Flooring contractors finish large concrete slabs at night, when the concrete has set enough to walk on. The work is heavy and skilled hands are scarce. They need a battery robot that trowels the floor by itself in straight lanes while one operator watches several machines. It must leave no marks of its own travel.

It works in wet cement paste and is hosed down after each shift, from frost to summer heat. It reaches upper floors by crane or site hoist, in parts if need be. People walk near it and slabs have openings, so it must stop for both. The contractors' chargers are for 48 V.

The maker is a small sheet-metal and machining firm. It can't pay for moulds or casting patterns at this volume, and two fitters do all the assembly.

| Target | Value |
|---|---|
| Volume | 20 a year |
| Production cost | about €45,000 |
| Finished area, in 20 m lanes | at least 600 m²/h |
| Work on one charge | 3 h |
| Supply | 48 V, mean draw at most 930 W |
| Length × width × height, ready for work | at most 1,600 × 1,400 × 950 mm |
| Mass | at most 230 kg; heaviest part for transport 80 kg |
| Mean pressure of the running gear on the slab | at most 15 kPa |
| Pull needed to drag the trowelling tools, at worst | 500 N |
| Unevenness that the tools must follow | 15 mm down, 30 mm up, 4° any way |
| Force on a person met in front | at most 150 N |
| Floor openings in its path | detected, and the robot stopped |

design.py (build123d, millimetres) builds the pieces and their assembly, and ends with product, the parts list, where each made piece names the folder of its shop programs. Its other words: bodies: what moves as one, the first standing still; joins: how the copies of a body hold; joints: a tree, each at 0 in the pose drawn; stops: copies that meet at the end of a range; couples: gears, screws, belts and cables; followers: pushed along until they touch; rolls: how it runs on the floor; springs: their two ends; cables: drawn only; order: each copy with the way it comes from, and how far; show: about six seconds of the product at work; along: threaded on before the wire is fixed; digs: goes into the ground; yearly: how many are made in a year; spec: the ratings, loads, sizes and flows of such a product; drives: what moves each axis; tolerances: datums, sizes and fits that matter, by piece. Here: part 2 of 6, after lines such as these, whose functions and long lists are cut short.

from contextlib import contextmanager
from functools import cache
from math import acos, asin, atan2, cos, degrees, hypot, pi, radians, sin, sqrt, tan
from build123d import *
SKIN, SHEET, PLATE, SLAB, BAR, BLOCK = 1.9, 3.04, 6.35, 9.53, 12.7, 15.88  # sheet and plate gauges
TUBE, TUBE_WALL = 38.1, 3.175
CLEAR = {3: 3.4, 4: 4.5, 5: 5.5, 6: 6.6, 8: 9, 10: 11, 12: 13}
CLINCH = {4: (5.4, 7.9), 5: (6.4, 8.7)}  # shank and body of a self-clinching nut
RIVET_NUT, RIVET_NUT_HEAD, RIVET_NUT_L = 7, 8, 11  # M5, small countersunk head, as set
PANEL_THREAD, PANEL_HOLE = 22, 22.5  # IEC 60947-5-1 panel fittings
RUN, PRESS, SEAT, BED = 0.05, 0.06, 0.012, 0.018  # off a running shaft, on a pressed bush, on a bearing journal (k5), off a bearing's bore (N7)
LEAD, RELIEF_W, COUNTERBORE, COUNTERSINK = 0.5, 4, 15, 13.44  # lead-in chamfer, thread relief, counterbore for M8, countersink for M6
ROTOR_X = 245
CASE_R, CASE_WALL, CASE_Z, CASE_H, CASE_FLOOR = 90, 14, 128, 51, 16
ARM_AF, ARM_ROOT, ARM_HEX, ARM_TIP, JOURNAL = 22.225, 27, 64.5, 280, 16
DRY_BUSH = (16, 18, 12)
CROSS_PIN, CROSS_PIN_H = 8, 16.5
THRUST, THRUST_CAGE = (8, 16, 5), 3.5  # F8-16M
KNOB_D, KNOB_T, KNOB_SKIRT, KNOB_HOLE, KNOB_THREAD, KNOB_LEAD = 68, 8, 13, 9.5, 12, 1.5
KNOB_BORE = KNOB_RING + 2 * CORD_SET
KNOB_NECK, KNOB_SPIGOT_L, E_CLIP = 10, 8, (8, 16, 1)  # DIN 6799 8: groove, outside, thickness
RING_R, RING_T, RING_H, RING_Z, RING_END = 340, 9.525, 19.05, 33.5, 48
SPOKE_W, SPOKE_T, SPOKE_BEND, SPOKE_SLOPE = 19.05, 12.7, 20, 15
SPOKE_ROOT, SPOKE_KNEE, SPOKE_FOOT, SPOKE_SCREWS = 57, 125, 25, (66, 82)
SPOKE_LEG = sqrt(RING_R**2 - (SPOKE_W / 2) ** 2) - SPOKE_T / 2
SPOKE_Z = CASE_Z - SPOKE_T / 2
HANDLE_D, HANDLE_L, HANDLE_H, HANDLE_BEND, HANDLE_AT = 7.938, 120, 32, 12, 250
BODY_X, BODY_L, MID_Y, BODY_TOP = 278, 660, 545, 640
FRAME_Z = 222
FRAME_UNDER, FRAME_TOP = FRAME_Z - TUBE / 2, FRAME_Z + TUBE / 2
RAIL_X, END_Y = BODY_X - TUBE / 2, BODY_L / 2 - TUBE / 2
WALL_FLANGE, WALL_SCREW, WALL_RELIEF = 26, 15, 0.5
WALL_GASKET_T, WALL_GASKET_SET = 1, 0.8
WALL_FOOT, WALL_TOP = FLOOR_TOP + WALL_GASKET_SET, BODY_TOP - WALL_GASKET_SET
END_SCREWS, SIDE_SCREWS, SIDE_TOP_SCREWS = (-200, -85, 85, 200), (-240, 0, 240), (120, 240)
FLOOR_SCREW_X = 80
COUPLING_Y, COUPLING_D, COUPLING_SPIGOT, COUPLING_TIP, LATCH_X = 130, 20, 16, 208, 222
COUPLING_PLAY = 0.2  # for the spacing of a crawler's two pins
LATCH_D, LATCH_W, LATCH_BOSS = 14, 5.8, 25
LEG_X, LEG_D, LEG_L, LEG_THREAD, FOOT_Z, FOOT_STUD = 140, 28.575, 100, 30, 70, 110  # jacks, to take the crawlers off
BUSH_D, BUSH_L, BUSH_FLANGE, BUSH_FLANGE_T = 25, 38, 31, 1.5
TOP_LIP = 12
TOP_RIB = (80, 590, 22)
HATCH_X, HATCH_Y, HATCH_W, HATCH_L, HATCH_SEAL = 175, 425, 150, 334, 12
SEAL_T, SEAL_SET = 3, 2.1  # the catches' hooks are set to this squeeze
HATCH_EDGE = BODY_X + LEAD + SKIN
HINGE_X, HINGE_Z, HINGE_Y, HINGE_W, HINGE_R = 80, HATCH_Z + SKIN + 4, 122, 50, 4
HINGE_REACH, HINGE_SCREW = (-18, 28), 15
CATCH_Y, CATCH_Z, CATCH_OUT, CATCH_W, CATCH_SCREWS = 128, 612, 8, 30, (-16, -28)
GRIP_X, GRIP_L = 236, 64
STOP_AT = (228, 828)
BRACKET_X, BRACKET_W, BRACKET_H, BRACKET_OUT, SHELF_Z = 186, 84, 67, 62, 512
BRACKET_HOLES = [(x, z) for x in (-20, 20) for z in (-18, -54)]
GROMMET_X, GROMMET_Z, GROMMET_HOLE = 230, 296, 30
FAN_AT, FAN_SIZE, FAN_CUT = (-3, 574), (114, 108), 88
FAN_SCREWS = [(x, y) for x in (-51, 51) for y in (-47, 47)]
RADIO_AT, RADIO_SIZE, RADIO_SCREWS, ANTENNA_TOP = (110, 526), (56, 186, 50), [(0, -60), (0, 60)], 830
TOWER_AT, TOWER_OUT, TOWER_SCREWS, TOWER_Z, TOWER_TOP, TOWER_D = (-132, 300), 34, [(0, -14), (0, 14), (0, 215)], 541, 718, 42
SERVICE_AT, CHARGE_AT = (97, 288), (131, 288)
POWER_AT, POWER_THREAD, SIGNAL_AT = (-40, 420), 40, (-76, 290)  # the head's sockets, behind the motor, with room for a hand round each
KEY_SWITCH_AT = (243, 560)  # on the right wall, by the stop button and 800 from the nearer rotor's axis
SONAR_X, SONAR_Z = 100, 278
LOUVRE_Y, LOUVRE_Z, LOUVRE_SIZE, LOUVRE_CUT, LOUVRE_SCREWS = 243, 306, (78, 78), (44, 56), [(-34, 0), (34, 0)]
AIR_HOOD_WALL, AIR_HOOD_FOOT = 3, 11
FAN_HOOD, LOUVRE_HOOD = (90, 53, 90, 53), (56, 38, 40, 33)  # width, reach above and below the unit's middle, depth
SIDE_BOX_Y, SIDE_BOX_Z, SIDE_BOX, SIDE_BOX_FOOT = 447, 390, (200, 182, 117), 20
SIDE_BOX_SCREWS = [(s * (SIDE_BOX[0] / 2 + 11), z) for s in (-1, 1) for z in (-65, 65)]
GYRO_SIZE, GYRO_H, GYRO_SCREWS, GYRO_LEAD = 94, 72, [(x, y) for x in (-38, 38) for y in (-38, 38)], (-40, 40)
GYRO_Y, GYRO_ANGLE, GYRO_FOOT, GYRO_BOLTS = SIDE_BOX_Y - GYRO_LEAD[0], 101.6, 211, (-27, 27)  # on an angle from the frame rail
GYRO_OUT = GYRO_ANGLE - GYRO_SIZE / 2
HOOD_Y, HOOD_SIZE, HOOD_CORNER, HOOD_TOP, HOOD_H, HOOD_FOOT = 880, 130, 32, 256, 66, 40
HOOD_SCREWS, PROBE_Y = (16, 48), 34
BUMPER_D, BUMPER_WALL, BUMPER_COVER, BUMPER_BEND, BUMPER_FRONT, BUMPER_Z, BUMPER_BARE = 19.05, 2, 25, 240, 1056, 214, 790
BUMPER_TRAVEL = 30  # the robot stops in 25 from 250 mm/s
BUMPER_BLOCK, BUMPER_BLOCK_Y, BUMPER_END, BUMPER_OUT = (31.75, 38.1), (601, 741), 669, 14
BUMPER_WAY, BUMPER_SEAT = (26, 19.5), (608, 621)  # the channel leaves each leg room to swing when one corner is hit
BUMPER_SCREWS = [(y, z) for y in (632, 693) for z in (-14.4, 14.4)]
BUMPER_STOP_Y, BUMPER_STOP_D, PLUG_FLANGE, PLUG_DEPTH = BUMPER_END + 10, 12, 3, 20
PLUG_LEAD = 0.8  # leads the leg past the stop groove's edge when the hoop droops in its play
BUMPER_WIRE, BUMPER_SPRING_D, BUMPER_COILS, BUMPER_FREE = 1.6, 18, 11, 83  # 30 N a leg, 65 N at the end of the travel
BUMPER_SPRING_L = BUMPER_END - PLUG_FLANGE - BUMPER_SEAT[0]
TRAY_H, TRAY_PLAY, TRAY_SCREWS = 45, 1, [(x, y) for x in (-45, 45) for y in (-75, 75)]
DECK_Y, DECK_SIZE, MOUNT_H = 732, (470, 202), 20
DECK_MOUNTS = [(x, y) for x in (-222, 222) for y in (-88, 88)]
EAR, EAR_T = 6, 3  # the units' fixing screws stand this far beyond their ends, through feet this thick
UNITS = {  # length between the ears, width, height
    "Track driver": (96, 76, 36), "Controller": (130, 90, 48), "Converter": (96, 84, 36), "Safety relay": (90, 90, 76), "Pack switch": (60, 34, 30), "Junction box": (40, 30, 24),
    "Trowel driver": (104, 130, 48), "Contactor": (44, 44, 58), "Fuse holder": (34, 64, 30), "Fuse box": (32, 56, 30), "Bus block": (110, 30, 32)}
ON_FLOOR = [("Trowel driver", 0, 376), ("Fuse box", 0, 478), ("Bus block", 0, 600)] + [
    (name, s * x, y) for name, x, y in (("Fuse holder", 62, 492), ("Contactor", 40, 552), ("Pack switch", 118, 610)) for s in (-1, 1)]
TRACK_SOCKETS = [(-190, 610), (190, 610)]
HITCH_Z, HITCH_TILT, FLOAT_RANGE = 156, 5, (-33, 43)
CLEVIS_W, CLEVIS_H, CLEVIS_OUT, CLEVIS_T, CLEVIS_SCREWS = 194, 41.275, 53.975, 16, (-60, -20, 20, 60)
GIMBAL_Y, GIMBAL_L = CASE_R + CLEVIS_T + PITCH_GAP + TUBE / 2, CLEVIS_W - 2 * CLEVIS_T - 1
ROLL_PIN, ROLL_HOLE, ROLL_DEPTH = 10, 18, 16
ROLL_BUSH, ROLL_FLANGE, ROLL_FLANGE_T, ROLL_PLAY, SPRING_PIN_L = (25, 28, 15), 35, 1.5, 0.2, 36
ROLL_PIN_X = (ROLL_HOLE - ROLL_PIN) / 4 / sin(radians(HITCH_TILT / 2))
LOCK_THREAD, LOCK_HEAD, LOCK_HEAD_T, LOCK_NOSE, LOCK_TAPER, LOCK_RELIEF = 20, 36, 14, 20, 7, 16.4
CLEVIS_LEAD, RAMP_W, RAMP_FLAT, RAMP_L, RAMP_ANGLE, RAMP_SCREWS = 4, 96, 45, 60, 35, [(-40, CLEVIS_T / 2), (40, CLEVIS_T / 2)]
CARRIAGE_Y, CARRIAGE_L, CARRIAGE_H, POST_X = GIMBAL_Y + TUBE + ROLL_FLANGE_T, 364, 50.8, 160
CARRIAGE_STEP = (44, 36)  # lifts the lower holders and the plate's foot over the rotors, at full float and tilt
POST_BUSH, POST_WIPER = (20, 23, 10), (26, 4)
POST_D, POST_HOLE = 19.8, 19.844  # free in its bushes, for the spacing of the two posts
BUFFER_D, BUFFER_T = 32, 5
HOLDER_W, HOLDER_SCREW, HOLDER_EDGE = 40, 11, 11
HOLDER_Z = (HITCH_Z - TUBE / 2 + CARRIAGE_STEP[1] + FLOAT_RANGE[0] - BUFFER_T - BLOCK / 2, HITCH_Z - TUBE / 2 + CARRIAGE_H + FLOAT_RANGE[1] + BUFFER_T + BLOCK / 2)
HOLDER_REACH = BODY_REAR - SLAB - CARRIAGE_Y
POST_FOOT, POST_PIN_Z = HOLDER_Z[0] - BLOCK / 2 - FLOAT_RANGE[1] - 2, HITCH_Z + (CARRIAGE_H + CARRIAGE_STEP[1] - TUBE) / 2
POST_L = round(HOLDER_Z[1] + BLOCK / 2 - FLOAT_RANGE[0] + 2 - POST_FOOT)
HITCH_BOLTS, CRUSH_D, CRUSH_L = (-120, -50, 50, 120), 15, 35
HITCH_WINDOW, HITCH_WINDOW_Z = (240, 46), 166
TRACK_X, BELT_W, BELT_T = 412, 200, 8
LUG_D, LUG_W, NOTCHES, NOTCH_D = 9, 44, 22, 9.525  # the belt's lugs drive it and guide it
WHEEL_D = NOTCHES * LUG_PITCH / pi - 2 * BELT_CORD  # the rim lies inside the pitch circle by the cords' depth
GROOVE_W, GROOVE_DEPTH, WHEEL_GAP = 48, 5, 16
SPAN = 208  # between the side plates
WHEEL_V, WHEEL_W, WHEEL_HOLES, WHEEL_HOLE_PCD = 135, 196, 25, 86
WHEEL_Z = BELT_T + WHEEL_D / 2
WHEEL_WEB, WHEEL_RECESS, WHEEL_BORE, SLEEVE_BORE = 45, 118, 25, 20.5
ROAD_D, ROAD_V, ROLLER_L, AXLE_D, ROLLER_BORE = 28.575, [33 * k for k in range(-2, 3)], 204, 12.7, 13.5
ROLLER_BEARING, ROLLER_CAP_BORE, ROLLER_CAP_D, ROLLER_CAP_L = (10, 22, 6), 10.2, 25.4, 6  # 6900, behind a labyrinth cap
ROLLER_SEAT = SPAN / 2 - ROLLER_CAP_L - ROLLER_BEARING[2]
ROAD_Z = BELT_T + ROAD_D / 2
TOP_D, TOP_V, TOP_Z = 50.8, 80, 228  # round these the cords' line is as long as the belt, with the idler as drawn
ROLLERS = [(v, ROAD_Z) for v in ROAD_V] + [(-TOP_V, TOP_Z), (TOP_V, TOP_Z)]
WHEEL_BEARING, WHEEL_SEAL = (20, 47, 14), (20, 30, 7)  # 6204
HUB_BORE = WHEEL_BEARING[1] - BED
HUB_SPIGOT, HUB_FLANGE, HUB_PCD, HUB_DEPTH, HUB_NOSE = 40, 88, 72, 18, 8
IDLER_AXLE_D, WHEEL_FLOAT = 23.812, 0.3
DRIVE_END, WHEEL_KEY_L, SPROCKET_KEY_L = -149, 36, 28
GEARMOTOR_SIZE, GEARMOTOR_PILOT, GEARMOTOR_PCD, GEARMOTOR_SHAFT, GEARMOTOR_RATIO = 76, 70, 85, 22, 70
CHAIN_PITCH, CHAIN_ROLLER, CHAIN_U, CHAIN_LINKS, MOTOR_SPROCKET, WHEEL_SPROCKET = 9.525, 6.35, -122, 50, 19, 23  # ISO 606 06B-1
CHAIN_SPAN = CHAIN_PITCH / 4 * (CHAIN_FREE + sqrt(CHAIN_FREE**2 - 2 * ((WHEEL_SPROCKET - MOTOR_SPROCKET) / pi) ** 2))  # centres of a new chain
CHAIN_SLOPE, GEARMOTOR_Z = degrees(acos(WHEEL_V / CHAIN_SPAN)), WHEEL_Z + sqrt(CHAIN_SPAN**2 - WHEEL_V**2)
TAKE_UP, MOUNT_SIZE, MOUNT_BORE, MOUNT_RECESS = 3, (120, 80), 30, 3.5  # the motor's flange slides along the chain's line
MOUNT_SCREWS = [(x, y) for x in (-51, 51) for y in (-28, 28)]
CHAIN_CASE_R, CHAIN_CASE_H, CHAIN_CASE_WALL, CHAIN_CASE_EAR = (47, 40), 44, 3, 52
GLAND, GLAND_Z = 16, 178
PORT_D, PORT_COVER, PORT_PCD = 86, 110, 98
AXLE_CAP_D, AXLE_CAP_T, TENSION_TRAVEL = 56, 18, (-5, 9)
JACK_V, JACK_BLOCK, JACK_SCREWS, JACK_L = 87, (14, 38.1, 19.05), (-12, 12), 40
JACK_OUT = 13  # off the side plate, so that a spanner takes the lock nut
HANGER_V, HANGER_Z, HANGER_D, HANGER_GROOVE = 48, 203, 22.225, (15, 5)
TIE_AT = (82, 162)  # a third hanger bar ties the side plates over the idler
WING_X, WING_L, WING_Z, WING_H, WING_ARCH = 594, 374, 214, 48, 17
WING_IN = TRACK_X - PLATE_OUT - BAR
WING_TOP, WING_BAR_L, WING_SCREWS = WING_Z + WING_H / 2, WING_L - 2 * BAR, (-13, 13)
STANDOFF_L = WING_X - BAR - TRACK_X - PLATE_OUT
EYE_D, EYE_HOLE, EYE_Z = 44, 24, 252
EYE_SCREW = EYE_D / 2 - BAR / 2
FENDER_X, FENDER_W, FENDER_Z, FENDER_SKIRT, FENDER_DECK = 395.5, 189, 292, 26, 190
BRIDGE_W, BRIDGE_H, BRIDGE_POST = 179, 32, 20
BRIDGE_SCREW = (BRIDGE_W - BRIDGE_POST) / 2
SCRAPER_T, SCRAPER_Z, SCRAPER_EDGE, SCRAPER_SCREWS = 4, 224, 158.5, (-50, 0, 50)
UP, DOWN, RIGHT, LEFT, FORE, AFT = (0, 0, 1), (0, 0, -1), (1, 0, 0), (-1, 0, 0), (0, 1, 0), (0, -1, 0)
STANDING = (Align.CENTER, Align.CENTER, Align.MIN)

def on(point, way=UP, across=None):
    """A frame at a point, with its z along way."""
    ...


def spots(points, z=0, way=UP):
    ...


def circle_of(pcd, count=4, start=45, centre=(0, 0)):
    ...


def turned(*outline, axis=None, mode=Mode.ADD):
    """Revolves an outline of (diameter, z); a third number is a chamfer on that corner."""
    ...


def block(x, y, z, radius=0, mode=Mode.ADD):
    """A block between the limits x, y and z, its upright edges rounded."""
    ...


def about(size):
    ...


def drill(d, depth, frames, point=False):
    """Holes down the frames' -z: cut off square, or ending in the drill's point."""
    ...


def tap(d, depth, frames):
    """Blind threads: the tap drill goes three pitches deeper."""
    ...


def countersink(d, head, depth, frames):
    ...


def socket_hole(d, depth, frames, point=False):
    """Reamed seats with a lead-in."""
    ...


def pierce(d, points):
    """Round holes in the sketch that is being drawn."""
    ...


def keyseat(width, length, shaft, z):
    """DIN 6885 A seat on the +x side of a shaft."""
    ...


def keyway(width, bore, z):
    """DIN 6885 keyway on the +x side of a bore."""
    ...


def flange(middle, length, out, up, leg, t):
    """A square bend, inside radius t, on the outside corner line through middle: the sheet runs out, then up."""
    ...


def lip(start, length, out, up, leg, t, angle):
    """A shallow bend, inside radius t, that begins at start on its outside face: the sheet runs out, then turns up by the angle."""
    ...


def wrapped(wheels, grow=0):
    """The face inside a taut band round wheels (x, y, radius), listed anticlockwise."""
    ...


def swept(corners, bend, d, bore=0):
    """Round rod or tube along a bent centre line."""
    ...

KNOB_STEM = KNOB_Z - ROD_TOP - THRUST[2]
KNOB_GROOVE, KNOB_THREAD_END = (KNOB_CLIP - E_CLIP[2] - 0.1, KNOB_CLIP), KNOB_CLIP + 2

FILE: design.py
def make_pitch_screw():
    """M12 x 1.5; it presses the push rod down through the thrust bearing, and its knurled end is pressed into the knob"""
    spigot, tip, (low, high), knurl = THRUST[0], -KNOB_STEM - KNOB_SPIGOT_L, KNOB_GROOVE, KNOB_HOLE + PRESS  # j6 in the thrust washer
    with BuildPart() as screw:
        turned((0, tip), (spigot, tip, LEAD), (spigot, -KNOB_STEM), (KNOB_NECK, -KNOB_STEM), (KNOB_NECK, low), (E_CLIP[0], low), (E_CLIP[0], high),
               (KNOB_NECK, high), (KNOB_NECK, KNOB_THREAD_END - 1), (KNOB_THREAD, KNOB_THREAD_END), (KNOB_THREAD, 0), (knurl, 0), (knurl, KNOB_T, LEAD), (0, KNOB_T))
    return screw.part


def make_pitch_knob():
    """Knurled; its skirt runs over the O-ring on the cap's neck."""
    with BuildPart() as knob:
        turned((KNOB_HOLE, 0), (KNOB_BORE, 0), (KNOB_BORE, -KNOB_SKIRT, 1), (KNOB_D, -KNOB_SKIRT, LEAD), (KNOB_D, KNOB_T - 3), (KNOB_D - 14, KNOB_T), (KNOB_HOLE, KNOB_T))
    return knob.part


def spoke_line():
    drop = (SPOKE_LEG - SPOKE_KNEE) * tan(radians(SPOKE_SLOPE))
    return [(SPOKE_ROOT, 0, SPOKE_Z), (SPOKE_KNEE, 0, SPOKE_Z), (SPOKE_LEG, 0, SPOKE_Z - drop), (SPOKE_LEG, 0, SPOKE_FOOT)]


def make_spoke():
    with BuildPart() as spoke:
        with BuildLine() as path:
            FilletPolyline(*spoke_line(), radius=SPOKE_BEND)
        with BuildSketch(Plane.YZ.offset(SPOKE_ROOT)):
            with Locations((0, SPOKE_Z)):
                Rectangle(SPOKE_W, SPOKE_T)
        sweep(path=path.wire())
        drill(CLEAR[6], SPOKE_T, spots([(r, 0) for r in SPOKE_SCREWS], CASE_Z))
    return spoke.part


def guard_band(inner, outer, height, radius=0):
    """A band round both rotors, open toward the crawlers."""
    section = Plane(origin=(0, -(inner + outer) / 2, RING_Z), x_dir=FORE, z_dir=RIGHT)
    for s in (-1, 1):
        with BuildSketch(section.offset(s * ROTOR_X)) as end:
            Rectangle(outer - inner, height)
            if radius:
                fillet(end.vertices().group_by(Axis.X)[0], radius)
        revolve(end.sketch, Axis((s * ROTOR_X, 0, 0), (0, 0, s)), 90 + RING_END)
    extrude(end.sketch, 2 * ROTOR_X, dir=LEFT)


def make_guard_ring():
    with BuildPart() as ring:
        guard_band(RING_R, RING_R + RING_T, RING_H)
    return ring.part


def handle_line():
    return [(-HANDLE_L / 2, 0, 0), (-HANDLE_L / 2, 0, HANDLE_H), (HANDLE_L / 2, 0, HANDLE_H), (HANDLE_L / 2, 0, 0)]


def make_handle():
    with BuildPart() as handle:
        swept(handle_line(), HANDLE_BEND, HANDLE_D)
    return handle.part


# ================================================================ hitch
LOCK_DRAGS = [(s * (CLEVIS_W - CLEVIS_T) / 2, GIMBAL_Y - CASE_R) for s in (-1, 1)]


def make_clevis():
    """y = 0 lies on the case's front wall."""
    with BuildPart() as clevis:
        block(about(CLEVIS_W), (0, CLEVIS_OUT), about(CLEVIS_H))
        block(about(CLEVIS_W - 2 * CLEVIS_T), (CLEVIS_T, CLEVIS_OUT), about(CLEVIS_H), mode=Mode.SUBTRACT)
        chamfer(clevis.edges().filter_by(Axis.Z).group_by(Axis.Y)[-1].sort_by(Axis.X)[1:3], CLEVIS_LEAD)
        screws = [on((x, CLEVIS_T, 0), FORE) for x in CLEVIS_SCREWS]
        drill(CLEAR[8], CLEVIS_T, screws)
        drill(COUNTERBORE, 8.5, screws)
        drill(LOCK_THREAD, CLEVIS_W, [on((CLEVIS_W / 2, GIMBAL_Y - CASE_R, 0), RIGHT)])
        drill(5, CLEVIS_H / 2, spots(LOCK_DRAGS, CLEVIS_H / 2))
        tap(5, 9, spots(RAMP_SCREWS, -CLEVIS_H / 2, DOWN))
    return clevis.part


def make_docking_ramp():
    """Under the clevis: as the robot backs up to the head, it lifts the gimbal off its lower stop to the height of the lock pins."""
    with BuildPart() as ramp:
        block(about(RAMP_W), (1, RAMP_FLAT), (-SHEET, 0))
        lip((0, RAMP_FLAT, 0), RAMP_W, FORE, DOWN, RAMP_L, SHEET, RAMP_ANGLE)
        drill(CLEAR[5], SHEET, spots(RAMP_SCREWS))
    return ramp.part


def make_gimbal():
    with BuildPart() as gimbal:
        Box(GIMBAL_L, TUBE, TUBE)
        socket_hole(DRY_BUSH[1], LOCK_NOSE + 2, [on((s * GIMBAL_L / 2, 0, 0), (s, 0, 0)) for s in (-1, 1)], point=True)
        socket_hole(ROLL_BUSH[0], TUBE, [on((0, TUBE / 2, 0), FORE)])
        drill(CROSS_PIN, TUBE, [on((0, 0, TUBE / 2))])
        socket_hole(ROLL_PIN, ROLL_DEPTH, [on((ROLL_PIN_X, TUBE / 2, 0), FORE)], point=True)
    return gimbal.part


def make_lock_pin():
    """Screwed into the clevis by hand; its nose draws the gimbal into line, and is the pitch pivot."""
    nose = -CLEVIS_T - LOCK_NOSE
    with BuildPart() as pin:
        turned((0, nose), (JOURNAL - 6, nose), (JOURNAL - RUN, nose + LOCK_TAPER), (JOURNAL - RUN, 1 - CLEVIS_T), (LOCK_THREAD, 1 - CLEVIS_T, 1.5), (LOCK_THREAD, -RELIEF_W),
               (LOCK_RELIEF, -RELIEF_W), (LOCK_RELIEF, 0), (LOCK_HEAD, 0, LEAD), (LOCK_HEAD, LOCK_HEAD_T, 1), (0, LOCK_HEAD_T))
    return pin.part


ROLL_BOLT_L = CARRIAGE_Y + TUBE / 2 + ROLL_FLANGE_T + ROLL_PLAY - GIMBAL_Y  # from under its head to the cross pin


def make_roll_bolt():
    """The roll pivot: seated right through the gimbal and pinned there; z = 0 is the underside of its head."""
    shank, end = ROLL_BUSH[0] - 2 * SEAT, LEAD - ROLL_BOLT_L - TUBE / 2
    with BuildPart() as bolt:
        turned((0, end), (shank, end, 1), (shank, 0), (ROLL_FLANGE - 1, 0, 0.3), (ROLL_FLANGE - 1, 6, 1), (0, 6))
        drill(CROSS_PIN, TUBE, [on((TUBE / 2, 0, -ROLL_BOLT_L), RIGHT)])
    return bolt.part


def make_carriage():
    """z = 0 is the roll axis. The guide posts are pinned in its ends, which are stepped to pass over the lower holders."""
    length, depth = CARRIAGE_STEP
    top = CARRIAGE_H - TUBE / 2
    with BuildPart() as carriage:
        block(about(CARRIAGE_L), about(TUBE), (-TUBE / 2, top))
        with Locations(*[(s * (CARRIAGE_L - length) / 2, 0, -TUBE / 2) for s in (-1, 1)]):
            Box(length, TUBE, depth, align=STANDING, mode=Mode.SUBTRACT)
        socket_hole(POST_HOLE, CARRIAGE_H, spots([(-POST_X, 0), (POST_X, 0)], top))
        socket_hole(ROLL_BUSH[1], TUBE, [on((0, -TUBE / 2, 0), AFT)])
        drill(CROSS_PIN, TUBE, [on((s * POST_X, -TUBE / 2, POST_PIN_Z - HITCH_Z), AFT) for s in (-1, 1)])
        drill(ROLL_HOLE, ROLL_DEPTH - 2, [on((ROLL_PIN_X, -TUBE / 2, 0), AFT)], point=True)  # blind, so the stop pin is captive
    return carriage.part


def make_flanged_bush():
    """The crawlers' sockets; drawn with the bore that it has once pressed in"""
    with BuildPart() as bush:
        turned((COUPLING_D, -BUSH_L, LEAD), (BUSH_D + PRESS, -BUSH_L, LEAD), (BUSH_D + PRESS, 0), (BUSH_FLANGE, 0), (BUSH_FLANGE, BUSH_FLANGE_T, 0.3),
               (COUPLING_D, BUSH_FLANGE_T, LEAD))
    return bush.part


def make_guide_post():
    with BuildPart() as post:
        turned((0, 0), (POST_D, 0, 1), (POST_D, POST_L, 1), (0, POST_L))
        drill(CROSS_PIN, TUBE, [on((0, TUBE / 2, POST_PIN_Z - POST_FOOT), FORE)])
    return post.part


def make_post_holder():
    """Carries a bush, and a wiper on the side away from the carriage."""
    with BuildPart() as holder:
        with BuildSketch():
            Circle(HOLDER_W / 2)
            Rectangle(HOLDER_W, HOLDER_REACH, align=(Align.CENTER, Align.MIN))
        extrude(amount=BLOCK / 2, both=True)
        socket_hole(POST_BUSH[1], BLOCK, [on((0, 0, -BLOCK / 2), DOWN)])
        drill(*POST_WIPER, [on((0, 0, BLOCK / 2))])
        tap(6, 13, [on((s * HOLDER_SCREW, HOLDER_REACH, 0), FORE) for s in (-1, 1)])
    return holder.part


def make_buffer():
    """The float's stop; it also scrapes the post on the carriage's side of the bush."""
    with BuildPart() as buffer:
        turned((POST_BUSH[0], 0), (BUFFER_D, 0), (BUFFER_D, BUFFER_T), (POST_BUSH[0], BUFFER_T))
    return buffer.part


def holder_holes():
    return [(s * POST_X + t * HOLDER_SCREW, z) for s in (-1, 1) for t in (-1, 1) for z in HOLDER_Z]


def make_hitch_plate():
    """y is the height above the floor; z = 0 lies on the frame, and only the upper holders' ears stand over it."""
    foot, top, ear = HOLDER_Z[0] - HOLDER_EDGE, HOLDER_Z[1] + HOLDER_EDGE, HOLDER_W + 12
    with BuildPart() as plate:
        with BuildSketch():
            with Locations((0, (foot + top) / 2)):
                RectangleRounded(2 * POST_X + ear, top - foot, 8)
            with Locations((0, FRAME_TOP)):
                RectangleRounded(2 * POST_X - ear, ear, 8, align=(Align.CENTER, Align.MIN), mode=Mode.SUBTRACT)
            with Locations((0, HITCH_WINDOW_Z)):
                RectangleRounded(*HITCH_WINDOW, 16, mode=Mode.SUBTRACT)
            pierce(CLEAR[8], [(x, FRAME_Z) for x in HITCH_BOLTS])
        extrude(amount=SLAB)
        countersink(CLEAR[6], COUNTERSINK, SLAB, spots(holder_holes(), 0, DOWN))
    return plate.part


# ================================================================ crawlers
BELT_WHEELS = [(-WHEEL_V, WHEEL_Z, WHEEL_D / 2), (WHEEL_V, WHEEL_Z, WHEEL_D / 2), (TOP_V, TOP_Z, TOP_D / 2), (-TOP_V, TOP_Z, TOP_D / 2)]
HUB_SCREWS = circle_of(HUB_PCD, centre=(-WHEEL_V, WHEEL_Z))
PORT_SCREWS = circle_of(PORT_PCD, centre=(0, GEARMOTOR_Z))
CHAIN_MIDDLE = (-WHEEL_V / 2, (WHEEL_Z + GEARMOTOR_Z) / 2)
CHAIN_CASE_SCREWS = circle_of(2 * CHAIN_CASE_EAR, 2, 90 + CHAIN_SLOPE, CHAIN_MIDDLE)


def by_motor(points):
    """Places on the inner plate, given across and along the chain's line from the motor's axis."""
    turn = radians(CHAIN_SLOPE)
    return [(b * cos(turn) - a * sin(turn), GEARMOTOR_Z + b * sin(turn) + a * cos(turn)) for a, b in points]


def side_plate_face():
    """What the inner and outer plates share; x is forward, y the height above the floor."""
    rim = [(-WHEEL_V, WHEEL_Z, 54), (ROAD_V[0], ROAD_Z, 10), (ROAD_V[-1], ROAD_Z, 10), (WHEEL_V, WHEEL_Z, 54), (TOP_V, TOP_Z, 18), (-TOP_V, TOP_Z, 18)]
    with BuildSketch() as face:
        add(wrapped(rim))
        pierce(HUB_SPIGOT, [(-WHEEL_V, WHEEL_Z)])
        pierce(CLEAR[6], HUB_SCREWS + ROLLERS)
        pierce(CLEAR[8], [(-HANGER_V, HANGER_Z), (HANGER_V, HANGER_Z), TIE_AT])
        pierce(5, [(JACK_V, WHEEL_Z + z) for z in JACK_SCREWS])
        with Locations((WHEEL_V + sum(TENSION_TRAVEL) / 2, WHEEL_Z)):
            SlotCenterToCenter(TENSION_TRAVEL[1] - TENSION_TRAVEL[0], CLEAR[10], mode=Mode.SUBTRACT)
    return face.sketch


def make_inner_plate():
    with BuildPart() as plate:
        with BuildSketch():
            add(side_plate_face())
            for width, points in ((MOUNT_BORE, [(0, 0)]), (CLEAR[8], MOUNT_SCREWS)):
                with Locations(*by_motor(shifted(points, (0, TAKE_UP / 2)))):
                    SlotCenterToCenter(TAKE_UP, width, rotation=CHAIN_SLOPE, mode=Mode.SUBTRACT)
            pierce(5, CHAIN_CASE_SCREWS)
            pierce(GLAND, [(0, GLAND_Z)])
        extrude(amount=PLATE / 2, both=True)
    return plate.part


def make_motor_flange():
    """z = 0 takes the gearmotor; it is clamped to the inner plate by screws that stand outside the chain case"""
    with BuildPart() as plate:
        with BuildSketch():
            RectangleRounded(*MOUNT_SIZE, 8)
            pierce(MOUNT_BORE, [(0, 0)])
            pierce(8, MOUNT_SCREWS)
        extrude(amount=SLAB)
        socket_hole(GEARMOTOR_PILOT, MOUNT_RECESS, [on((0, 0, 0), DOWN)])
        countersink(CLEAR[6], COUNTERSINK, SLAB, spots(circle_of(GEARMOTOR_PCD), SLAB))
    return plate.part


def make_outer_plate():
    with BuildPart() as plate:
        with BuildSketch():
            add(side_plate_face())
            pierce(PORT_D, [(0, GEARMOTOR_Z)])
            pierce(4, PORT_SCREWS)
        extrude(amount=PLATE / 2, both=True)
    return plate.part


def make_port_cover():
    with BuildPart() as cover:
        with BuildSketch():
            Circle(PORT_COVER / 2)
            pierce(CLEAR[4], circle_of(PORT_PCD))
        extrude(amount=SHEET)
    return cover.part


NOTCH_DEPTH, NOTCH_PLACES = (GROOVE_W - WHEEL_GAP) / 2, circle_of(WHEEL_D, NOTCHES, 90)


def make_drive_wheel():
    """One of a pair; the belt's lugs bridge the gap between them and lie in the notches of both."""
    width = (WHEEL_W - WHEEL_GAP) / 2
    with BuildPart() as wheel:
        turned((WHEEL_BORE, 0, LEAD), (WHEEL_D, 0, 1), (WHEEL_D, width, 1), (WHEEL_RECESS, width, LEAD), (WHEEL_RECESS, WHEEL_WEB), (WHEEL_BORE, WHEEL_WEB, LEAD))
        drill(WHEEL_HOLES, WHEEL_WEB, spots(circle_of(WHEEL_HOLE_PCD, 6, 30), WHEEL_WEB))
        drill(NOTCH_D, NOTCH_DEPTH, spots(NOTCH_PLACES, 0, DOWN))
        keyway(8, WHEEL_BORE, (0, WHEEL_WEB))
    return wheel.part


WHEEL_KEY_U = (WHEEL_GAP + WHEEL_WEB) / 2
SPROCKET_T, SPROCKET_LOCK = 5.3, 15
SPROCKET_HUB, SPROCKET_KEY_U = SPROCKET_KEY_L - SPROCKET_T / 2, CHAIN_U + (SPROCKET_T - SPROCKET_KEY_L) / 2


def make_drive_shaft():
    """Its ends are a little under size, so that the bearings are tight only on their journals"""
    journal, land, seat = WHEEL_BEARING[0] + SEAT, WHEEL_BEARING[0] - 2 * SEAT, WHEEL_BORE - 2 * SEAT
    hub, bearing = WHEEL_GAP / 2 + WHEEL_WEB - LEAD, SPAN / 2 - HUB_DEPTH + WHEEL_BEARING[2]

    def half(s, end):
        return [(31, s * WHEEL_GAP / 2, 0.3), (seat, s * WHEEL_GAP / 2), (seat, s * hub, LEAD), (journal, s * hub), (journal, s * bearing), (land, s * (bearing + 1)), (land, end, 1), (0, end)]

    with BuildPart() as shaft:
        turned(*half(-1, DRIVE_END)[::-1], *half(1, SPAN / 2 + HUB_NOSE + 2))
        for u in (-WHEEL_KEY_U, WHEEL_KEY_U):
            keyseat(8, WHEEL_KEY_L, WHEEL_BORE, u)
        keyseat(6, SPROCKET_KEY_L, WHEEL_BEARING[0], SPROCKET_KEY_U)
    return shaft.part


SLEEVE_U = WHEEL_GAP / 2 + WHEEL_WEB
SLEEVE_L = SPAN / 2 - HUB_DEPTH - SLEEVE_U - WHEEL_FLOAT / 2
IDLER_HUB = (SPAN - WHEEL_FLOAT) / 2 - SLEEVE_L  # the same sleeves stand between the idler's bearings and the side plates
IDLER_SEAT = IDLER_HUB - WHEEL_BEARING[2]

IDLER_STEP, ROLLER_STEP = (seat - WHEEL_FLOAT / 2 for seat in (IDLER_SEAT, ROLLER_SEAT))  # the axles' shoulders leave the bearings end float


def make_shaft_sleeve():
    with BuildPart() as sleeve:
        turned((SLEEVE_BORE, 0, 0.3), (28, 0, 0.3), (28, SLEEVE_L, 0.3), (SLEEVE_BORE, SLEEVE_L, 0.3))
    return sleeve.part


def make_wheel_housing():
    """For a 6204, whose outer ring slides in (H7), and a 20 x 30 x 7 lip seal; z = 0 lies on the side plate."""
    bore, seat, seal = WHEEL_BEARING[1], WHEEL_BEARING[2] - HUB_DEPTH, HUB_NOSE - WHEEL_SEAL[2]
    with BuildPart() as housing:
        turned((bore, -HUB_DEPTH, LEAD), (60, -HUB_DEPTH, 1), (60, -10), (HUB_FLANGE, -10, LEAD), (HUB_FLANGE, 0, LEAD), (HUB_SPIGOT - RUN, 0),
               (HUB_SPIGOT - RUN, HUB_NOSE, LEAD), (WHEEL_SEAL[1], HUB_NOSE, LEAD), (WHEEL_SEAL[1], seal), (24, seal), (24, seat + 1.5), (36, seat + 1.5), (36, seat),
               (bore, seat))
        drill(6, 10, spots(circle_of(HUB_PCD)))
    return housing.part


def grooved_rim(d, width):
    """The outside of a wheel or roller, with the groove for the belt's lugs."""
    root = d - 2 * GROOVE_DEPTH
    return (d, -width / 2, 1), (d, -GROOVE_W / 2), (root, -GROOVE_W / 2), (root, GROOVE_W / 2), (d, GROOVE_W / 2), (d, width / 2, 1)


def make_idler_wheel():
    def end(s):
        return [(WHEEL_RECESS, s * WHEEL_W / 2, LEAD), (WHEEL_RECESS, s * IDLER_HUB), (HUB_BORE, s * IDLER_HUB, LEAD), (HUB_BORE, s * IDLER_SEAT),
                (36, s * IDLER_SEAT), (36, s * (IDLER_SEAT - 2)), (WHEEL_BORE, s * (IDLER_SEAT - 2))]

    with BuildPart() as wheel:
        turned(*grooved_rim(WHEEL_D, WHEEL_W), *end(1), *end(-1)[::-1])
        drill(WHEEL_HOLES, 2 * IDLER_HUB, spots(circle_of(WHEEL_HOLE_PCD, 6, 30), IDLER_HUB))
    return wheel.part


def axle_ends():
    return [on((0, 0, s * SPAN / 2), (0, 0, s)) for s in (-1, 1)]


def make_idler_axle():
    journal, stub = WHEEL_BEARING[0] - SEAT, WHEEL_BEARING[0] - RUN  # g6: the inner rings stand still and slide on

    def end(s):
        return [(IDLER_AXLE_D, s * IDLER_STEP), (journal, s * IDLER_STEP), (journal, s * IDLER_HUB), (stub, s * (IDLER_HUB + 1)), (stub, s * SPAN / 2, LEAD), (0, s * SPAN / 2)]

    with BuildPart() as axle:
        turned(*end(-1)[::-1], *end(1))
        tap(10, 20, axle_ends())
    return axle.part


def make_axle_cap():
    with BuildPart() as cap:
        turned((CLEAR[10], 0), (AXLE_CAP_D, 0, LEAD), (AXLE_CAP_D, AXLE_CAP_T, 2), (CLEAR[10], AXLE_CAP_T))
    return cap.part


def make_jack_block():
    with BuildPart() as jack:
        Box(*JACK_BLOCK, align=STANDING)
        drill(CLEAR[5], JACK_BLOCK[2], spots([(0, y) for y in JACK_SCREWS], JACK_BLOCK[2]))
        drill(6, JACK_BLOCK[0], [on((JACK_BLOCK[0] / 2, 0, JACK_OUT), RIGHT)])
    return jack.part


def roller(d):
    """Each end takes a pressed bearing and the labyrinth cap."""
    bore = ROLLER_BEARING[1] - BED

    def end(s):
        return [(bore, s * ROLLER_L / 2, LEAD), (bore, s * ROLLER_SEAT), (19, s * ROLLER_SEAT), (19, s * (ROLLER_SEAT - 1)), (ROLLER_BORE, s * (ROLLER_SEAT - 1))]

    with BuildPart() as body:
        turned(*grooved_rim(d, ROLLER_L), *end(1), *end(-1)[::-1])
    return body.part


def make_road_roller():
    return roller(ROAD_D)


def make_top_roller():
    return roller(TOP_D)


def make_roller_axle():
    journal = ROLLER_BEARING[0] - SEAT / 2  # g6: the inner rings stand still and slide on

    def end(s):
        return [(AXLE_D, s * ROLLER_STEP), (journal, s * ROLLER_STEP), (journal, s * SPAN / 2, 0.3), (0, s * SPAN / 2)]

    with BuildPart() as axle:
        turned(*end(-1)[::-1], *end(1))
        tap(6, 12, axle_ends())
    return axle.part


def make_roller_cap():
    """Stands between a roller's bearing and the side plate, and leaves the slurry only a narrow, greased gap round two corners"""
    bore, neck, length = ROLLER_CAP_BORE, ROLLER_BEARING[1] - 0.6, ROLLER_CAP_L - 0.1
    rim = ROLLER_CAP_L - (SPAN - ROLLER_L) / 2 + LEAD
    with BuildPart() as cap:
        turned((bore, 0), (13, 0), (13, LEAD), (neck, LEAD, 0.3), (neck, rim), (ROLLER_CAP_D, rim), (ROLLER_CAP_D, length), (bore, length))
    return cap.part


def make_hanger():
    with BuildPart() as bar:
        turned((0, -SPAN / 2), (HANGER_D, -SPAN / 2, LEAD), (HANGER_D, SPAN / 2, LEAD), (0, SPAN / 2))
        tap(8, 20, axle_ends())
    return bar.part


def make_hanger_sleeve():
    with BuildPart() as sleeve:
        turned((CLEAR[8], 0), (HANGER_D, 0, LEAD), (HANGER_D, STANDOFF_L, LEAD), (CLEAR[8], STANDOFF_L))
    return sleeve.part


def make_chain_case():
    ends, ears = [(-CHAIN_SPAN / 2, 0, CHAIN_CASE_R[0]), ((CHAIN_SPAN + TAKE_UP) / 2, 0, CHAIN_CASE_R[1])], [(0, -CHAIN_CASE_EAR), (0, CHAIN_CASE_EAR)]
    with BuildPart() as case:
        with BuildSketch():
            add(wrapped(ends))
            SlotCenterToCenter(2 * CHAIN_CASE_EAR, 14, rotation=90)
            pierce(CLEAR[5], ears)
        extrude(amount=CHAIN_CASE_H)
        extrude(wrapped(ends, -CHAIN_CASE_WALL), CHAIN_CASE_H - CHAIN_CASE_WALL, dir=UP, mode=Mode.SUBTRACT)
    return case.part


def wing_bar_ends():
    return [on((s * WING_BAR_L / 2, WING_Z + z, 0), (s, 0, 0)) for s in (-1, 1) for z in WING_SCREWS]


def make_inner_bar():
    """x is forward, y the height above the floor."""
    with BuildPart() as bar:
        with BuildSketch():
            with Locations((0, WING_Z)):
                Rectangle(WING_BAR_L, WING_H)
            with Locations((-TOP_V, WING_TOP), (TOP_V, WING_TOP)):  # room for the top axles' screws
                SlotCenterToCenter(2 * (WING_TOP - TOP_Z), 16, rotation=90, mode=Mode.SUBTRACT)
            pierce(CLEAR[8], [(-HANGER_V, HANGER_Z), (HANGER_V, HANGER_Z)])
            pierce(COUPLING_SPIGOT, [(-COUPLING_Y, FRAME_Z), (COUPLING_Y, FRAME_Z)])
        extrude(amount=BAR / 2, both=True)
        tap(6, 14, wing_bar_ends())
    return bar.part


def make_outer_bar():
    """Grooved outside for the hangers' screws; it is turned over for the left crawler."""
    width, depth = HANGER_GROOVE
    with BuildPart() as bar:
        with BuildSketch():
            with Locations((0, WING_Z)):
                Rectangle(WING_BAR_L, WING_H)
            with Locations((-HANGER_V, WING_Z), (HANGER_V, WING_Z)):
                SlotCenterToCenter(2 * (WING_Z - HANGER_Z), CLEAR[8], rotation=90, mode=Mode.SUBTRACT)
            pierce(4, shifted(BUMPER_SCREWS, (-MID_Y, BUMPER_Z)))
        extrude(amount=BAR / 2, both=True)
        with Locations((-HANGER_V, WING_Z, BAR / 2 - depth), (HANGER_V, WING_Z, BAR / 2 - depth)):
            Box(width, WING_H, depth, align=STANDING, mode=Mode.SUBTRACT)
        tap(6, 14, wing_bar_ends())
    return bar.part


def make_cross_plate():
    """Arched over the belt; x is measured from the robot's middle, y from the floor."""
    under = WING_Z - WING_H / 2
    feet = TRACK_X - BELT_W / 2, TRACK_X + BELT_W / 2 + 20
    with BuildPart() as plate:
        with BuildSketch():
            with BuildLine():
                Polyline((feet[1], under), (WING_X, under), (WING_X, WING_TOP), (WING_IN, WING_TOP), (WING_IN, under), (feet[0], under))
                ThreePointArc((feet[0], under), (sum(feet) / 2, under + WING_ARCH), (feet[1], under))
            make_face()
            pierce(CLEAR[6], [(x, WING_Z + z) for x in (WING_IN + BAR / 2, WING_X - BAR / 2) for z in WING_SCREWS])
            pierce(6, [(WING_X - EYE_D / 2 - EYE_SCREW, WING_Z + WING_SCREWS[1])])
            pierce(5, [(TRACK_X + x, SCRAPER_Z) for x in SCRAPER_SCREWS])
        extrude(amount=BAR / 2, both=True)
        tap(6, 16, [on((FENDER_X + s * BRIDGE_SCREW, WING_TOP, 0), FORE) for s in (-1, 1)])
    return plate.part


def lifting_lug(drop, spread, screw):
    """An eye whose two screws stand drop below it."""
    with BuildPart() as eye:
        with BuildSketch() as face:
            Rectangle(EYE_D, drop + 12, align=(Align.CENTER, Align.MAX))
            fillet(face.vertices().group_by(Axis.Y)[0], 3)
            Circle(EYE_D / 2)
            Circle(EYE_HOLE / 2, mode=Mode.SUBTRACT)
            pierce(CLEAR[screw], [(-spread, -drop), (spread, -drop)])
        extrude(amount=PLATE)
    return eye.part


def make_lifting_eye():
    return lifting_lug(EYE_Z - WING_Z - WING_SCREWS[1], EYE_SCREW, 6)


def make_bridge():
    height = FENDER_Z - WING_TOP
    with BuildPart() as bridge:
        with BuildSketch():
            Rectangle(BRIDGE_W, height, align=(Align.CENTER, Align.MIN))
            with Locations((0, BRIDGE_H)):
                RectangleRounded(BRIDGE_W - 2 * BRIDGE_POST, height, 5, align=(Align.CENTER, Align.MIN), mode=Mode.SUBTRACT)
        extrude(amount=BAR / 2, both=True)
        drill(CLEAR[6], height, [on((s * BRIDGE_SCREW, height, 0), FORE) for s in (-1, 1)])
    return bridge.part


FENDER_SCREWS = [(s * BRIDGE_SCREW, t * (WING_L - BAR) / 2) for s in (-1, 1) for t in (-1, 1)]


def make_fender():
    with BuildPart() as fender:
        with BuildSketch():
            Rectangle(FENDER_W - 4 * SKIN, WING_L)
            with Locations((0, -WING_L / 2), (0, WING_L / 2)):
                RectangleRounded(BRIDGE_W - 2 * BRIDGE_POST, WING_L - FENDER_DECK, 6, mode=Mode.SUBTRACT)
            with GridLocations(50, 0, 2, 1):  # wash-down slots
                SlotOverall(70, 12, rotation=90, mode=Mode.SUBTRACT)
            pierce(CLEAR[6], FENDER_SCREWS)
        extrude(amount=SKIN)
        for s in (-1, 1):
            flange((s * FENDER_W / 2, 0, SKIN), WING_L, (s, 0, 0), DOWN, FENDER_SKIRT, SKIN)
    return fender.part


def make_scraper():
    with BuildPart() as scraper:
        block(about(BELT_W), (SCRAPER_EDGE - SCRAPER_Z, 12), (0, SCRAPER_T), 2)
        with BuildSketch():
            with Locations(*[(x, 0) for x in SCRAPER_SCREWS]):
                SlotCenterToCenter(6, CLEAR[5], rotation=90)
        extrude(amount=SCRAPER_T, mode=Mode.SUBTRACT)
    return scraper.part


def make_scraper_clamp():
    with BuildPart() as clamp:
        block(about(BELT_W), about(20), (0, SHEET), 2)
        drill(CLEAR[5], SHEET, spots([(x, 0) for x in SCRAPER_SCREWS], SHEET))
    return clamp.part


COUPLING_COLLAR = WING_IN - BODY_X - BUSH_FLANGE_T


def make_coupling_pin():
    """z = 0 lies on the crawler's inner bar; the index plunger drops into the groove"""
    pin, tip, groove = COUPLING_D - COUPLING_PLAY, WING_IN - COUPLING_TIP, [WING_IN - LATCH_X + z for z in about(LATCH_W)]
    with BuildPart() as coupling:
        turned((0, LEAD - BAR), (COUPLING_SPIGOT - 2 * SEAT, LEAD - BAR, LEAD), (COUPLING_SPIGOT - 2 * SEAT, 0), (BUSH_FLANGE, 0, 0.3), (BUSH_FLANGE, COUPLING_COLLAR, 0.3),
               (pin, COUPLING_COLLAR), (pin, groove[0]), (LATCH_D, groove[0]), (LATCH_D, groove[1]), (pin, groove[1]), (pin, tip - 8), (14, tip), (0, tip))
        tap(10, 20, [on((0, 0, LEAD - BAR), DOWN)])
    return coupling.part


BUMPER_X = WING_X + BUMPER_OUT


def bumper_line(start):
    return [(-BUMPER_X, start, 0), (-BUMPER_X, BUMPER_FRONT, 0), (BUMPER_X, BUMPER_FRONT, 0), (BUMPER_X, start, 0)]


def make_bumper_hoop():
    with BuildPart() as hoop:
        swept(bumper_line(BUMPER_END), BUMPER_BEND, BUMPER_D, BUMPER_D - 2 * BUMPER_WALL)
        drill(CLEAR[6], 2 * BUMPER_D, spots([(s * BUMPER_X, BUMPER_STOP_Y) for s in (-1, 1)], BUMPER_D))
    return hoop.part


BUMPER_WINDOW = BUMPER_STOP_Y - BUMPER_TRAVEL - BUMPER_STOP_D / 2, BUMPER_STOP_Y + BUMPER_STOP_D / 2


def make_bumper_block():
    """x = 0 lies on the outer bar, which closes the channel for the hoop's leg. One cross groove seats the spring, and the other stops the thumb screw"""
    (width, height), (depth, way) = BUMPER_BLOCK, BUMPER_WAY
    with BuildPart() as guide:
        block((0, width), BUMPER_BLOCK_Y, about(height))
        block((0, depth), (BUMPER_SEAT[0], BUMPER_BLOCK_Y[1]), about(way), mode=Mode.SUBTRACT)
        for groove in (BUMPER_SEAT, BUMPER_WINDOW):
            block((0, depth), groove, about(height), mode=Mode.SUBTRACT)
        drill(CLEAR[4], width, [on((width, y, z), RIGHT) for y, z in BUMPER_SCREWS])
    return guide.part


def make_tube_plug():
    """Bonded into the hoop's leg: the nut of the thumb screw, and the spring's seat"""
    shank, spigot = BUMPER_D - 2 * BUMPER_WALL - 0.25, BUMPER_SPRING_D - 2 * BUMPER_WIRE - 0.8
    with BuildPart() as plug:
        turned((0, -PLUG_DEPTH), (shank, -PLUG_DEPTH, 1), (shank, 0), (BUMPER_D, 0), (BUMPER_D, PLUG_FLANGE, PLUG_LEAD), (spigot, PLUG_FLANGE), (spigot, PLUG_FLANGE + 6, 1), (0, PLUG_FLANGE + 6))
        drill(6, BUMPER_D, [on((BUMPER_D / 2, 0, BUMPER_END - BUMPER_STOP_Y), RIGHT)])
    return plug.part


def make_bumper_spring():
    """Holds the hoop forward; it gives way once the safety edge has switched"""
    return make_ring(BUMPER_SPRING_D - 2 * BUMPER_WIRE, BUMPER_SPRING_D, BUMPER_SPRING_L)


# ================================================================ body
CROSS_L = 2 * (BODY_X - TUBE)
WALL_INSET = TUBE / 2 - WALL_SCREW  # the enclosure's screws stand this far outside the tubes' middles
SHELL_SCREWS = [(x, MID_Y + s * (END_Y + WALL_INSET)) for s in (-1, 1) for x in END_SCREWS] + [(s * (RAIL_X + WALL_INSET), MID_Y + v) for s in (-1, 1) for v in SIDE_SCREWS]
TOP_SCREWS = SHELL_SCREWS[:2 * len(END_SCREWS)] + [(s * (RAIL_X + WALL_INSET), MID_Y + v) for s in (-1, 1) for v in SIDE_TOP_SCREWS]
FLOOR_SCREWS = [(s * FLOOR_SCREW_X, MID_Y + t * COUPLING_Y) for s in (-1, 1) for t in (-1, 1)]


def frame_tube(length):
    """Square tube along x; +y faces outward."""
    with BuildSketch(Plane.YZ) as section:
        Rectangle(TUBE, TUBE)
        Rectangle(TUBE - 2 * TUBE_WALL, TUBE - 2 * TUBE_WALL, mode=Mode.SUBTRACT)
    extrude(section.sketch, length / 2, both=True)


def wall_screw_holes(places):
    """The enclosure's screws clamp the top wall alone; their heads go in through the bottom one."""
    drill(CLEAR[10], TUBE_WALL, spots([(x, WALL_INSET) for x in places], -TUBE / 2, DOWN))
    drill(CLEAR[5], TUBE_WALL, spots([(x, WALL_INSET) for x in places], TUBE / 2))


def make_frame_rail():
    """Drilled for the gyro's bracket and for a scanner hood at both ends, so that it suits either side; the spare holes drain it."""
    with BuildPart() as rail:
        frame_tube(BODY_L)
        socket_hole(BUSH_D, TUBE, [on((s * COUPLING_Y, TUBE / 2, 0), FORE) for s in (-1, 1)])
        wall_screw_holes(SIDE_SCREWS)
        countersink(RIVET_NUT, RIVET_NUT_HEAD, TUBE_WALL, spots([(s * (HOOD_Y - MID_Y - v), 0) for s in (-1, 1) for v in HOOD_SCREWS], -TUBE / 2, DOWN))
        countersink(RIVET_NUT, RIVET_NUT_HEAD, TUBE_WALL, [on((GYRO_Y - MID_Y + v, TUBE / 2, 0), FORE) for v in GYRO_BOLTS])
    return rail.part


def make_front_tube():
    with BuildPart() as tube:
        frame_tube(CROSS_L)
        wall_screw_holes(END_SCREWS)
    return tube.part


def make_rear_tube():
    """The hitch's bolts clamp the outer wall, through sleeves."""
    with BuildPart() as tube:
        add(make_front_tube())
        drill(CLEAR[8], TUBE_WALL, [on((x, TUBE / 2, 0), FORE) for x in HITCH_BOLTS])
        drill(CRUSH_D + LEAD, TUBE_WALL, [on((x, -TUBE / 2, 0), AFT) for x in HITCH_BOLTS])
    return tube.part


def make_cross_tube():
    with BuildPart() as tube:
        frame_tube(CROSS_L)
        drill(CLEAR[10], TUBE_WALL, spots([(-LATCH_X, 0), (LATCH_X, 0)], -TUBE / 2, DOWN))
        countersink(RIVET_NUT, RIVET_NUT_HEAD, TUBE_WALL, spots([(-FLOOR_SCREW_X, 0), (FLOOR_SCREW_X, 0)], TUBE / 2))
    return tube.part


def make_latch_boss():
    """Under a cross tube, with the index plunger's M10 x 1"""
    with BuildPart() as boss:
        block(about(LATCH_BOSS), about(LATCH_BOSS), (0, BAR), 3)
        drill(10, BAR, [on((0, 0, BAR))])
    return boss.part


def make_jack_leg():
    """Under a cross tube. Its foot is screwed down to take the body's weight off a crawler's pins, and keeps the scanners off the ground"""
    with BuildPart() as leg:
        turned((CLEAR[12], 0), (LEG_D, 0), (LEG_D, LEG_L, 1), (12, LEG_L), (12, LEG_L - LEG_THREAD), (CLEAR[12], LEG_L - LEG_THREAD - 0.3))
    return leg.part


def make_gyro_bracket():
    """Holds the gyro upright on the frame, clear of the thin wall. The origin lies on its top, at the wall; x points outward and z down"""
    with BuildPart() as bracket:
        block((0, GYRO_ANGLE), about(GYRO_SIZE), (0, PLATE))
        block((0, PLATE), about(GYRO_SIZE), (0, GYRO_ANGLE))
        drill(CLEAR[5], PLATE, spots(shifted(GYRO_SCREWS, (GYRO_OUT, 0)), PLATE) + [on((PLATE, v, GYRO_FOOT + GYRO_ANGLE - FRAME_Z), RIGHT) for v in GYRO_BOLTS])
    return bracket.part


def unit_screws(units):
    return [(x + s * (UNITS[name][0] / 2 + EAR), y) for name, x, y in units for s in (-1, 1)]


TRAY_HOLES = [(s * HATCH_X + x, HATCH_Y + y) for s in (-1, 1) for x, y in TRAY_SCREWS]
MOUNT_HOLES = [(x, DECK_Y + y) for x, y in DECK_MOUNTS]


def make_floor():
    with BuildPart() as floor:
        with BuildSketch():
            with Locations((0, MID_Y)):
                RectangleRounded(2 * BODY_X, BODY_L, 2)
            pierce(CLEAR[5], SHELL_SCREWS + FLOOR_SCREWS)
            pierce(CLEAR[6], MOUNT_HOLES)
            pierce(PANEL_HOLE, TRACK_SOCKETS)
            pierce(CLINCH[5][0], TRAY_HOLES)
            pierce(CLINCH[4][0], unit_screws(ON_FLOOR))
        extrude(amount=SHEET)
    return floor.part


def make_wall_gasket():
    """One under the walls and one under the top panel"""
    with BuildPart() as gasket:
        with BuildSketch():
            with Locations((0, MID_Y)):
                RectangleRounded(2 * BODY_X, BODY_L, 2)
                RectangleRounded(2 * (BODY_X - WALL_FLANGE), BODY_L - 2 * WALL_FLANGE, 4, mode=Mode.SUBTRACT)
            pierce(CLEAR[5], dict.fromkeys(SHELL_SCREWS + TOP_SCREWS))
        extrude(amount=WALL_GASKET_T)
    return gasket.part


def shifted(points, by):
    return [(x + by[0], y + by[1]) for x, y in points]


def wall(width, flange_l, foot_screws, top_screws):
    """An enclosure wall as seen from outside: x across, y the height above the floor, z = 0 the outer face."""
    block(about(width), (WALL_FOOT + 2 * SKIN, WALL_TOP - 2 * SKIN), (-SKIN, 0))
    for height, out, screws, thread in ((WALL_FOOT, AFT, foot_screws, 5), (WALL_TOP, FORE, top_screws, 4)):
        flange((0, height, 0), flange_l, out, DOWN, WALL_FLANGE, SKIN)
        drill(CLINCH[thread][0], SKIN, [on((x, height, -WALL_SCREW), out) for x in screws])


BRACKET_SCREWS = [p for s in (-1, 1) for p in shifted(BRACKET_HOLES, (s * BRACKET_X, SHELF_Z))]
GROMMETS = [(-GROMMET_X, GROMMET_Z), (GROMMET_X, GROMMET_Z)]
SONARS = [(-SONAR_X, SONAR_Z), (SONAR_X, SONAR_Z)]


def end_wall():
    """Beside its flanges it runs on to both gaskets, and so covers the ends of the side walls' flanges."""
    wall(2 * BODY_X, 2 * (BODY_X - WALL_FLANGE - WALL_RELIEF), END_SCREWS, END_SCREWS)
    for s in (-1, 1):
        block(sorted((s * (BODY_X - WALL_FLANGE), s * BODY_X)), (WALL_FOOT, WALL_TOP), (-SKIN, 0))
    drill(CLINCH[5][0], SKIN, spots(BRACKET_SCREWS))
    drill(GROMMET_HOLE, SKIN, spots(GROMMETS))


def make_front_panel():
    with BuildPart() as panel:
        end_wall()
        drill(PANEL_HOLE, SKIN, spots(SONARS))
    return panel.part


RADIO_LEAD, TOWER_LEAD = (RADIO_AT[0], RADIO_AT[1] + 30), (TOWER_AT[0], TOWER_AT[1])


def make_rear_panel():
    with BuildPart() as panel:
        end_wall()
        drill(PANEL_HOLE, SKIN, spots([SERVICE_AT, CHARGE_AT, SIGNAL_AT]))
        drill(POWER_THREAD + LEAD, SKIN, spots([POWER_AT]))
        drill(CLINCH[4][0], SKIN, spots(shifted(FAN_SCREWS, FAN_AT)))
        drill(CLEAR[5], SKIN, spots(shifted(RADIO_SCREWS, RADIO_AT) + shifted(TOWER_SCREWS, TOWER_AT)))
        drill(12, SKIN, spots([RADIO_LEAD, TOWER_LEAD]))
        with BuildSketch():
            with Locations(FAN_AT):
                RectangleRounded(FAN_CUT, FAN_CUT, 4)
        extrude(amount=-SKIN, mode=Mode.SUBTRACT)
    return panel.part


def catch_places(s):
    return [(s * (HATCH_Y + t * CATCH_Y - MID_Y), CATCH_Z) for t in (-1, 1)]


def catch_screws(s):
    return [(x, z + down) for x, z in catch_places(s) for down in CATCH_SCREWS]


def side_wall(s):
    """The right wall for s = 1, the left for s = -1."""
    louvre = s * LOUVRE_Y, LOUVRE_Z
    wall(BODY_L - 2 * SKIN, BODY_L - 2 * SKIN, SIDE_SCREWS, [s * v for v in SIDE_TOP_SCREWS])
    drill(CLINCH[4][0], SKIN, spots(shifted(LOUVRE_SCREWS, louvre) + catch_screws(s)))
    with BuildSketch() as window:
        with Locations(louvre):
            RectangleRounded(*LOUVRE_CUT, 4)
    extrude(window.sketch, -SKIN, mode=Mode.SUBTRACT)


def make_right_panel():
    with BuildPart() as panel:
        side_wall(1)
        drill(PANEL_HOLE, SKIN, spots([KEY_SWITCH_AT]))
    return panel.part


SIDE_BOX_AT = MID_Y - SIDE_BOX_Y, SIDE_BOX_Z


def make_left_panel():
    with BuildPart() as panel:
        side_wall(-1)
        drill(CLINCH[5][0], SKIN, spots(shifted(SIDE_BOX_SCREWS, SIDE_BOX_AT)))
        drill(GROMMET_HOLE, SKIN, spots(shifted([GYRO_LEAD], SIDE_BOX_AT)))
    return panel.part


def hinge_screws(reach):
    return [(HINGE_X + reach, HATCH_Y + s * HINGE_Y + t * HINGE_SCREW) for s in (-1, 1) for t in (-1, 1)]


def make_top_panel():
    length = BODY_L + 2 * (SKIN + LEAD)
    with BuildPart() as panel:
        with BuildSketch():
            with Locations((0, MID_Y)):
                Rectangle(2 * BODY_X, length - 4 * SKIN)
            with Locations((-HATCH_X, HATCH_Y), (HATCH_X, HATCH_Y)):
                RectangleRounded(HATCH_W, HATCH_L, 6, mode=Mode.SUBTRACT)
            pierce(CLEAR[4], TOP_SCREWS + [(s * x, y) for s in (-1, 1) for x, y in hinge_screws(HINGE_REACH[0])])
            pierce(PANEL_HOLE, [(-STOP_AT[0], STOP_AT[1]), STOP_AT])
        extrude(amount=SKIN)
        for s in (-1, 1):
            flange((0, MID_Y + s * length / 2, SKIN), 2 * BODY_X, (0, s, 0), DOWN, TOP_LIP, SKIN)
    return panel.part


def make_top_rib():
    """Bonded under the top panel, between the hatches"""
    width, length, depth = TOP_RIB
    with BuildPart() as rib:
        block(about(width - 4 * SKIN), about(length), (-SKIN, 0))
        for s in (-1, 1):
            flange((s * width / 2, 0, 0), length, (s, 0, 0), DOWN, depth, SKIN)
    return rib.part


def make_left_hatch():
    """x is measured from the robot's middle, y from the hatch's."""
    length = HATCH_L + 2 * HATCH_SEAL + 4
    with BuildPart() as hatch:
        block((HATCH_X - HATCH_W / 2 - HATCH_SEAL, HATCH_EDGE - 2 * SKIN), about(length), (0, SKIN))
        flange((HATCH_EDGE, 0, SKIN), length, RIGHT, DOWN, TOP_LIP, SKIN)
        drill(CLEAR[4], SKIN, spots(shifted(hinge_screws(HINGE_REACH[1]), (0, -HATCH_Y)), SKIN))
    return hatch.part


def make_right_hatch():
    with BuildPart() as hatch:
        add(make_left_hatch())
        drill(CLEAR[4], SKIN, spots([(GRIP_X, y) for y in about(GRIP_L)], SKIN))
    return hatch.part


def make_hatch_seal():
    with BuildPart() as seal:
        with BuildSketch():
            RectangleRounded(HATCH_W + 2 * HATCH_SEAL, HATCH_L + 2 * HATCH_SEAL, 6)
            RectangleRounded(HATCH_W, HATCH_L, 6, mode=Mode.SUBTRACT)
        extrude(amount=SEAL_T)
    return seal.part


def make_side_box():
    """z = 0 lies on the left wall; the open corners are left 4 apart, and the bottom stops short of the gyro's bracket."""
    length, height, depth = SIDE_BOX
    flat = length - 4 * SKIN, height - 4 * SKIN
    with BuildPart() as box:
        block(about(flat[0]), about(flat[1]), (depth - SKIN, depth))
        for s in (-1, 1):
            flange((0, s * height / 2, depth), flat[0] - 2, (0, s, 0), DOWN, depth - (LEAD if s > 0 else PLATE + 1), SKIN)
            flange((s * length / 2, 0, depth), flat[1] - 2, (s, 0, 0), DOWN, depth - 2 * SKIN, SKIN)
            flange((s * (length / 2 - SKIN), 0, 0), flat[1] - 2, DOWN, (s, 0, 0), SIDE_BOX_FOOT + SKIN, SKIN)
        drill(CLEAR[5], SKIN, spots(SIDE_BOX_SCREWS, SKIN))
    return box.part


def air_hood(size, screws):
    """Keeps the hose's jet off a filter; z = 0 lies on the unit's frame, and only the bottom is open. It is printed standing on its top."""
    (width, above, below, depth), t = size, AIR_HOOD_WALL
    with BuildPart() as hood:
        block(about(width), (-below, above), (0, depth))
        block(about(width - 2 * t), (-below, above - t), (0, depth - t), mode=Mode.SUBTRACT)
        for s in (-1, 1):
            block(sorted((s * width / 2, s * (width / 2 + AIR_HOOD_FOOT))), (-above, above), (0, t))
        drill(CLEAR[4], t, spots(screws, t))
    return hood.part


def make_fan_hood():
    return air_hood(FAN_HOOD, FAN_SCREWS)


def make_louvre_hood():
    return air_hood(LOUVRE_HOOD, LOUVRE_SCREWS)
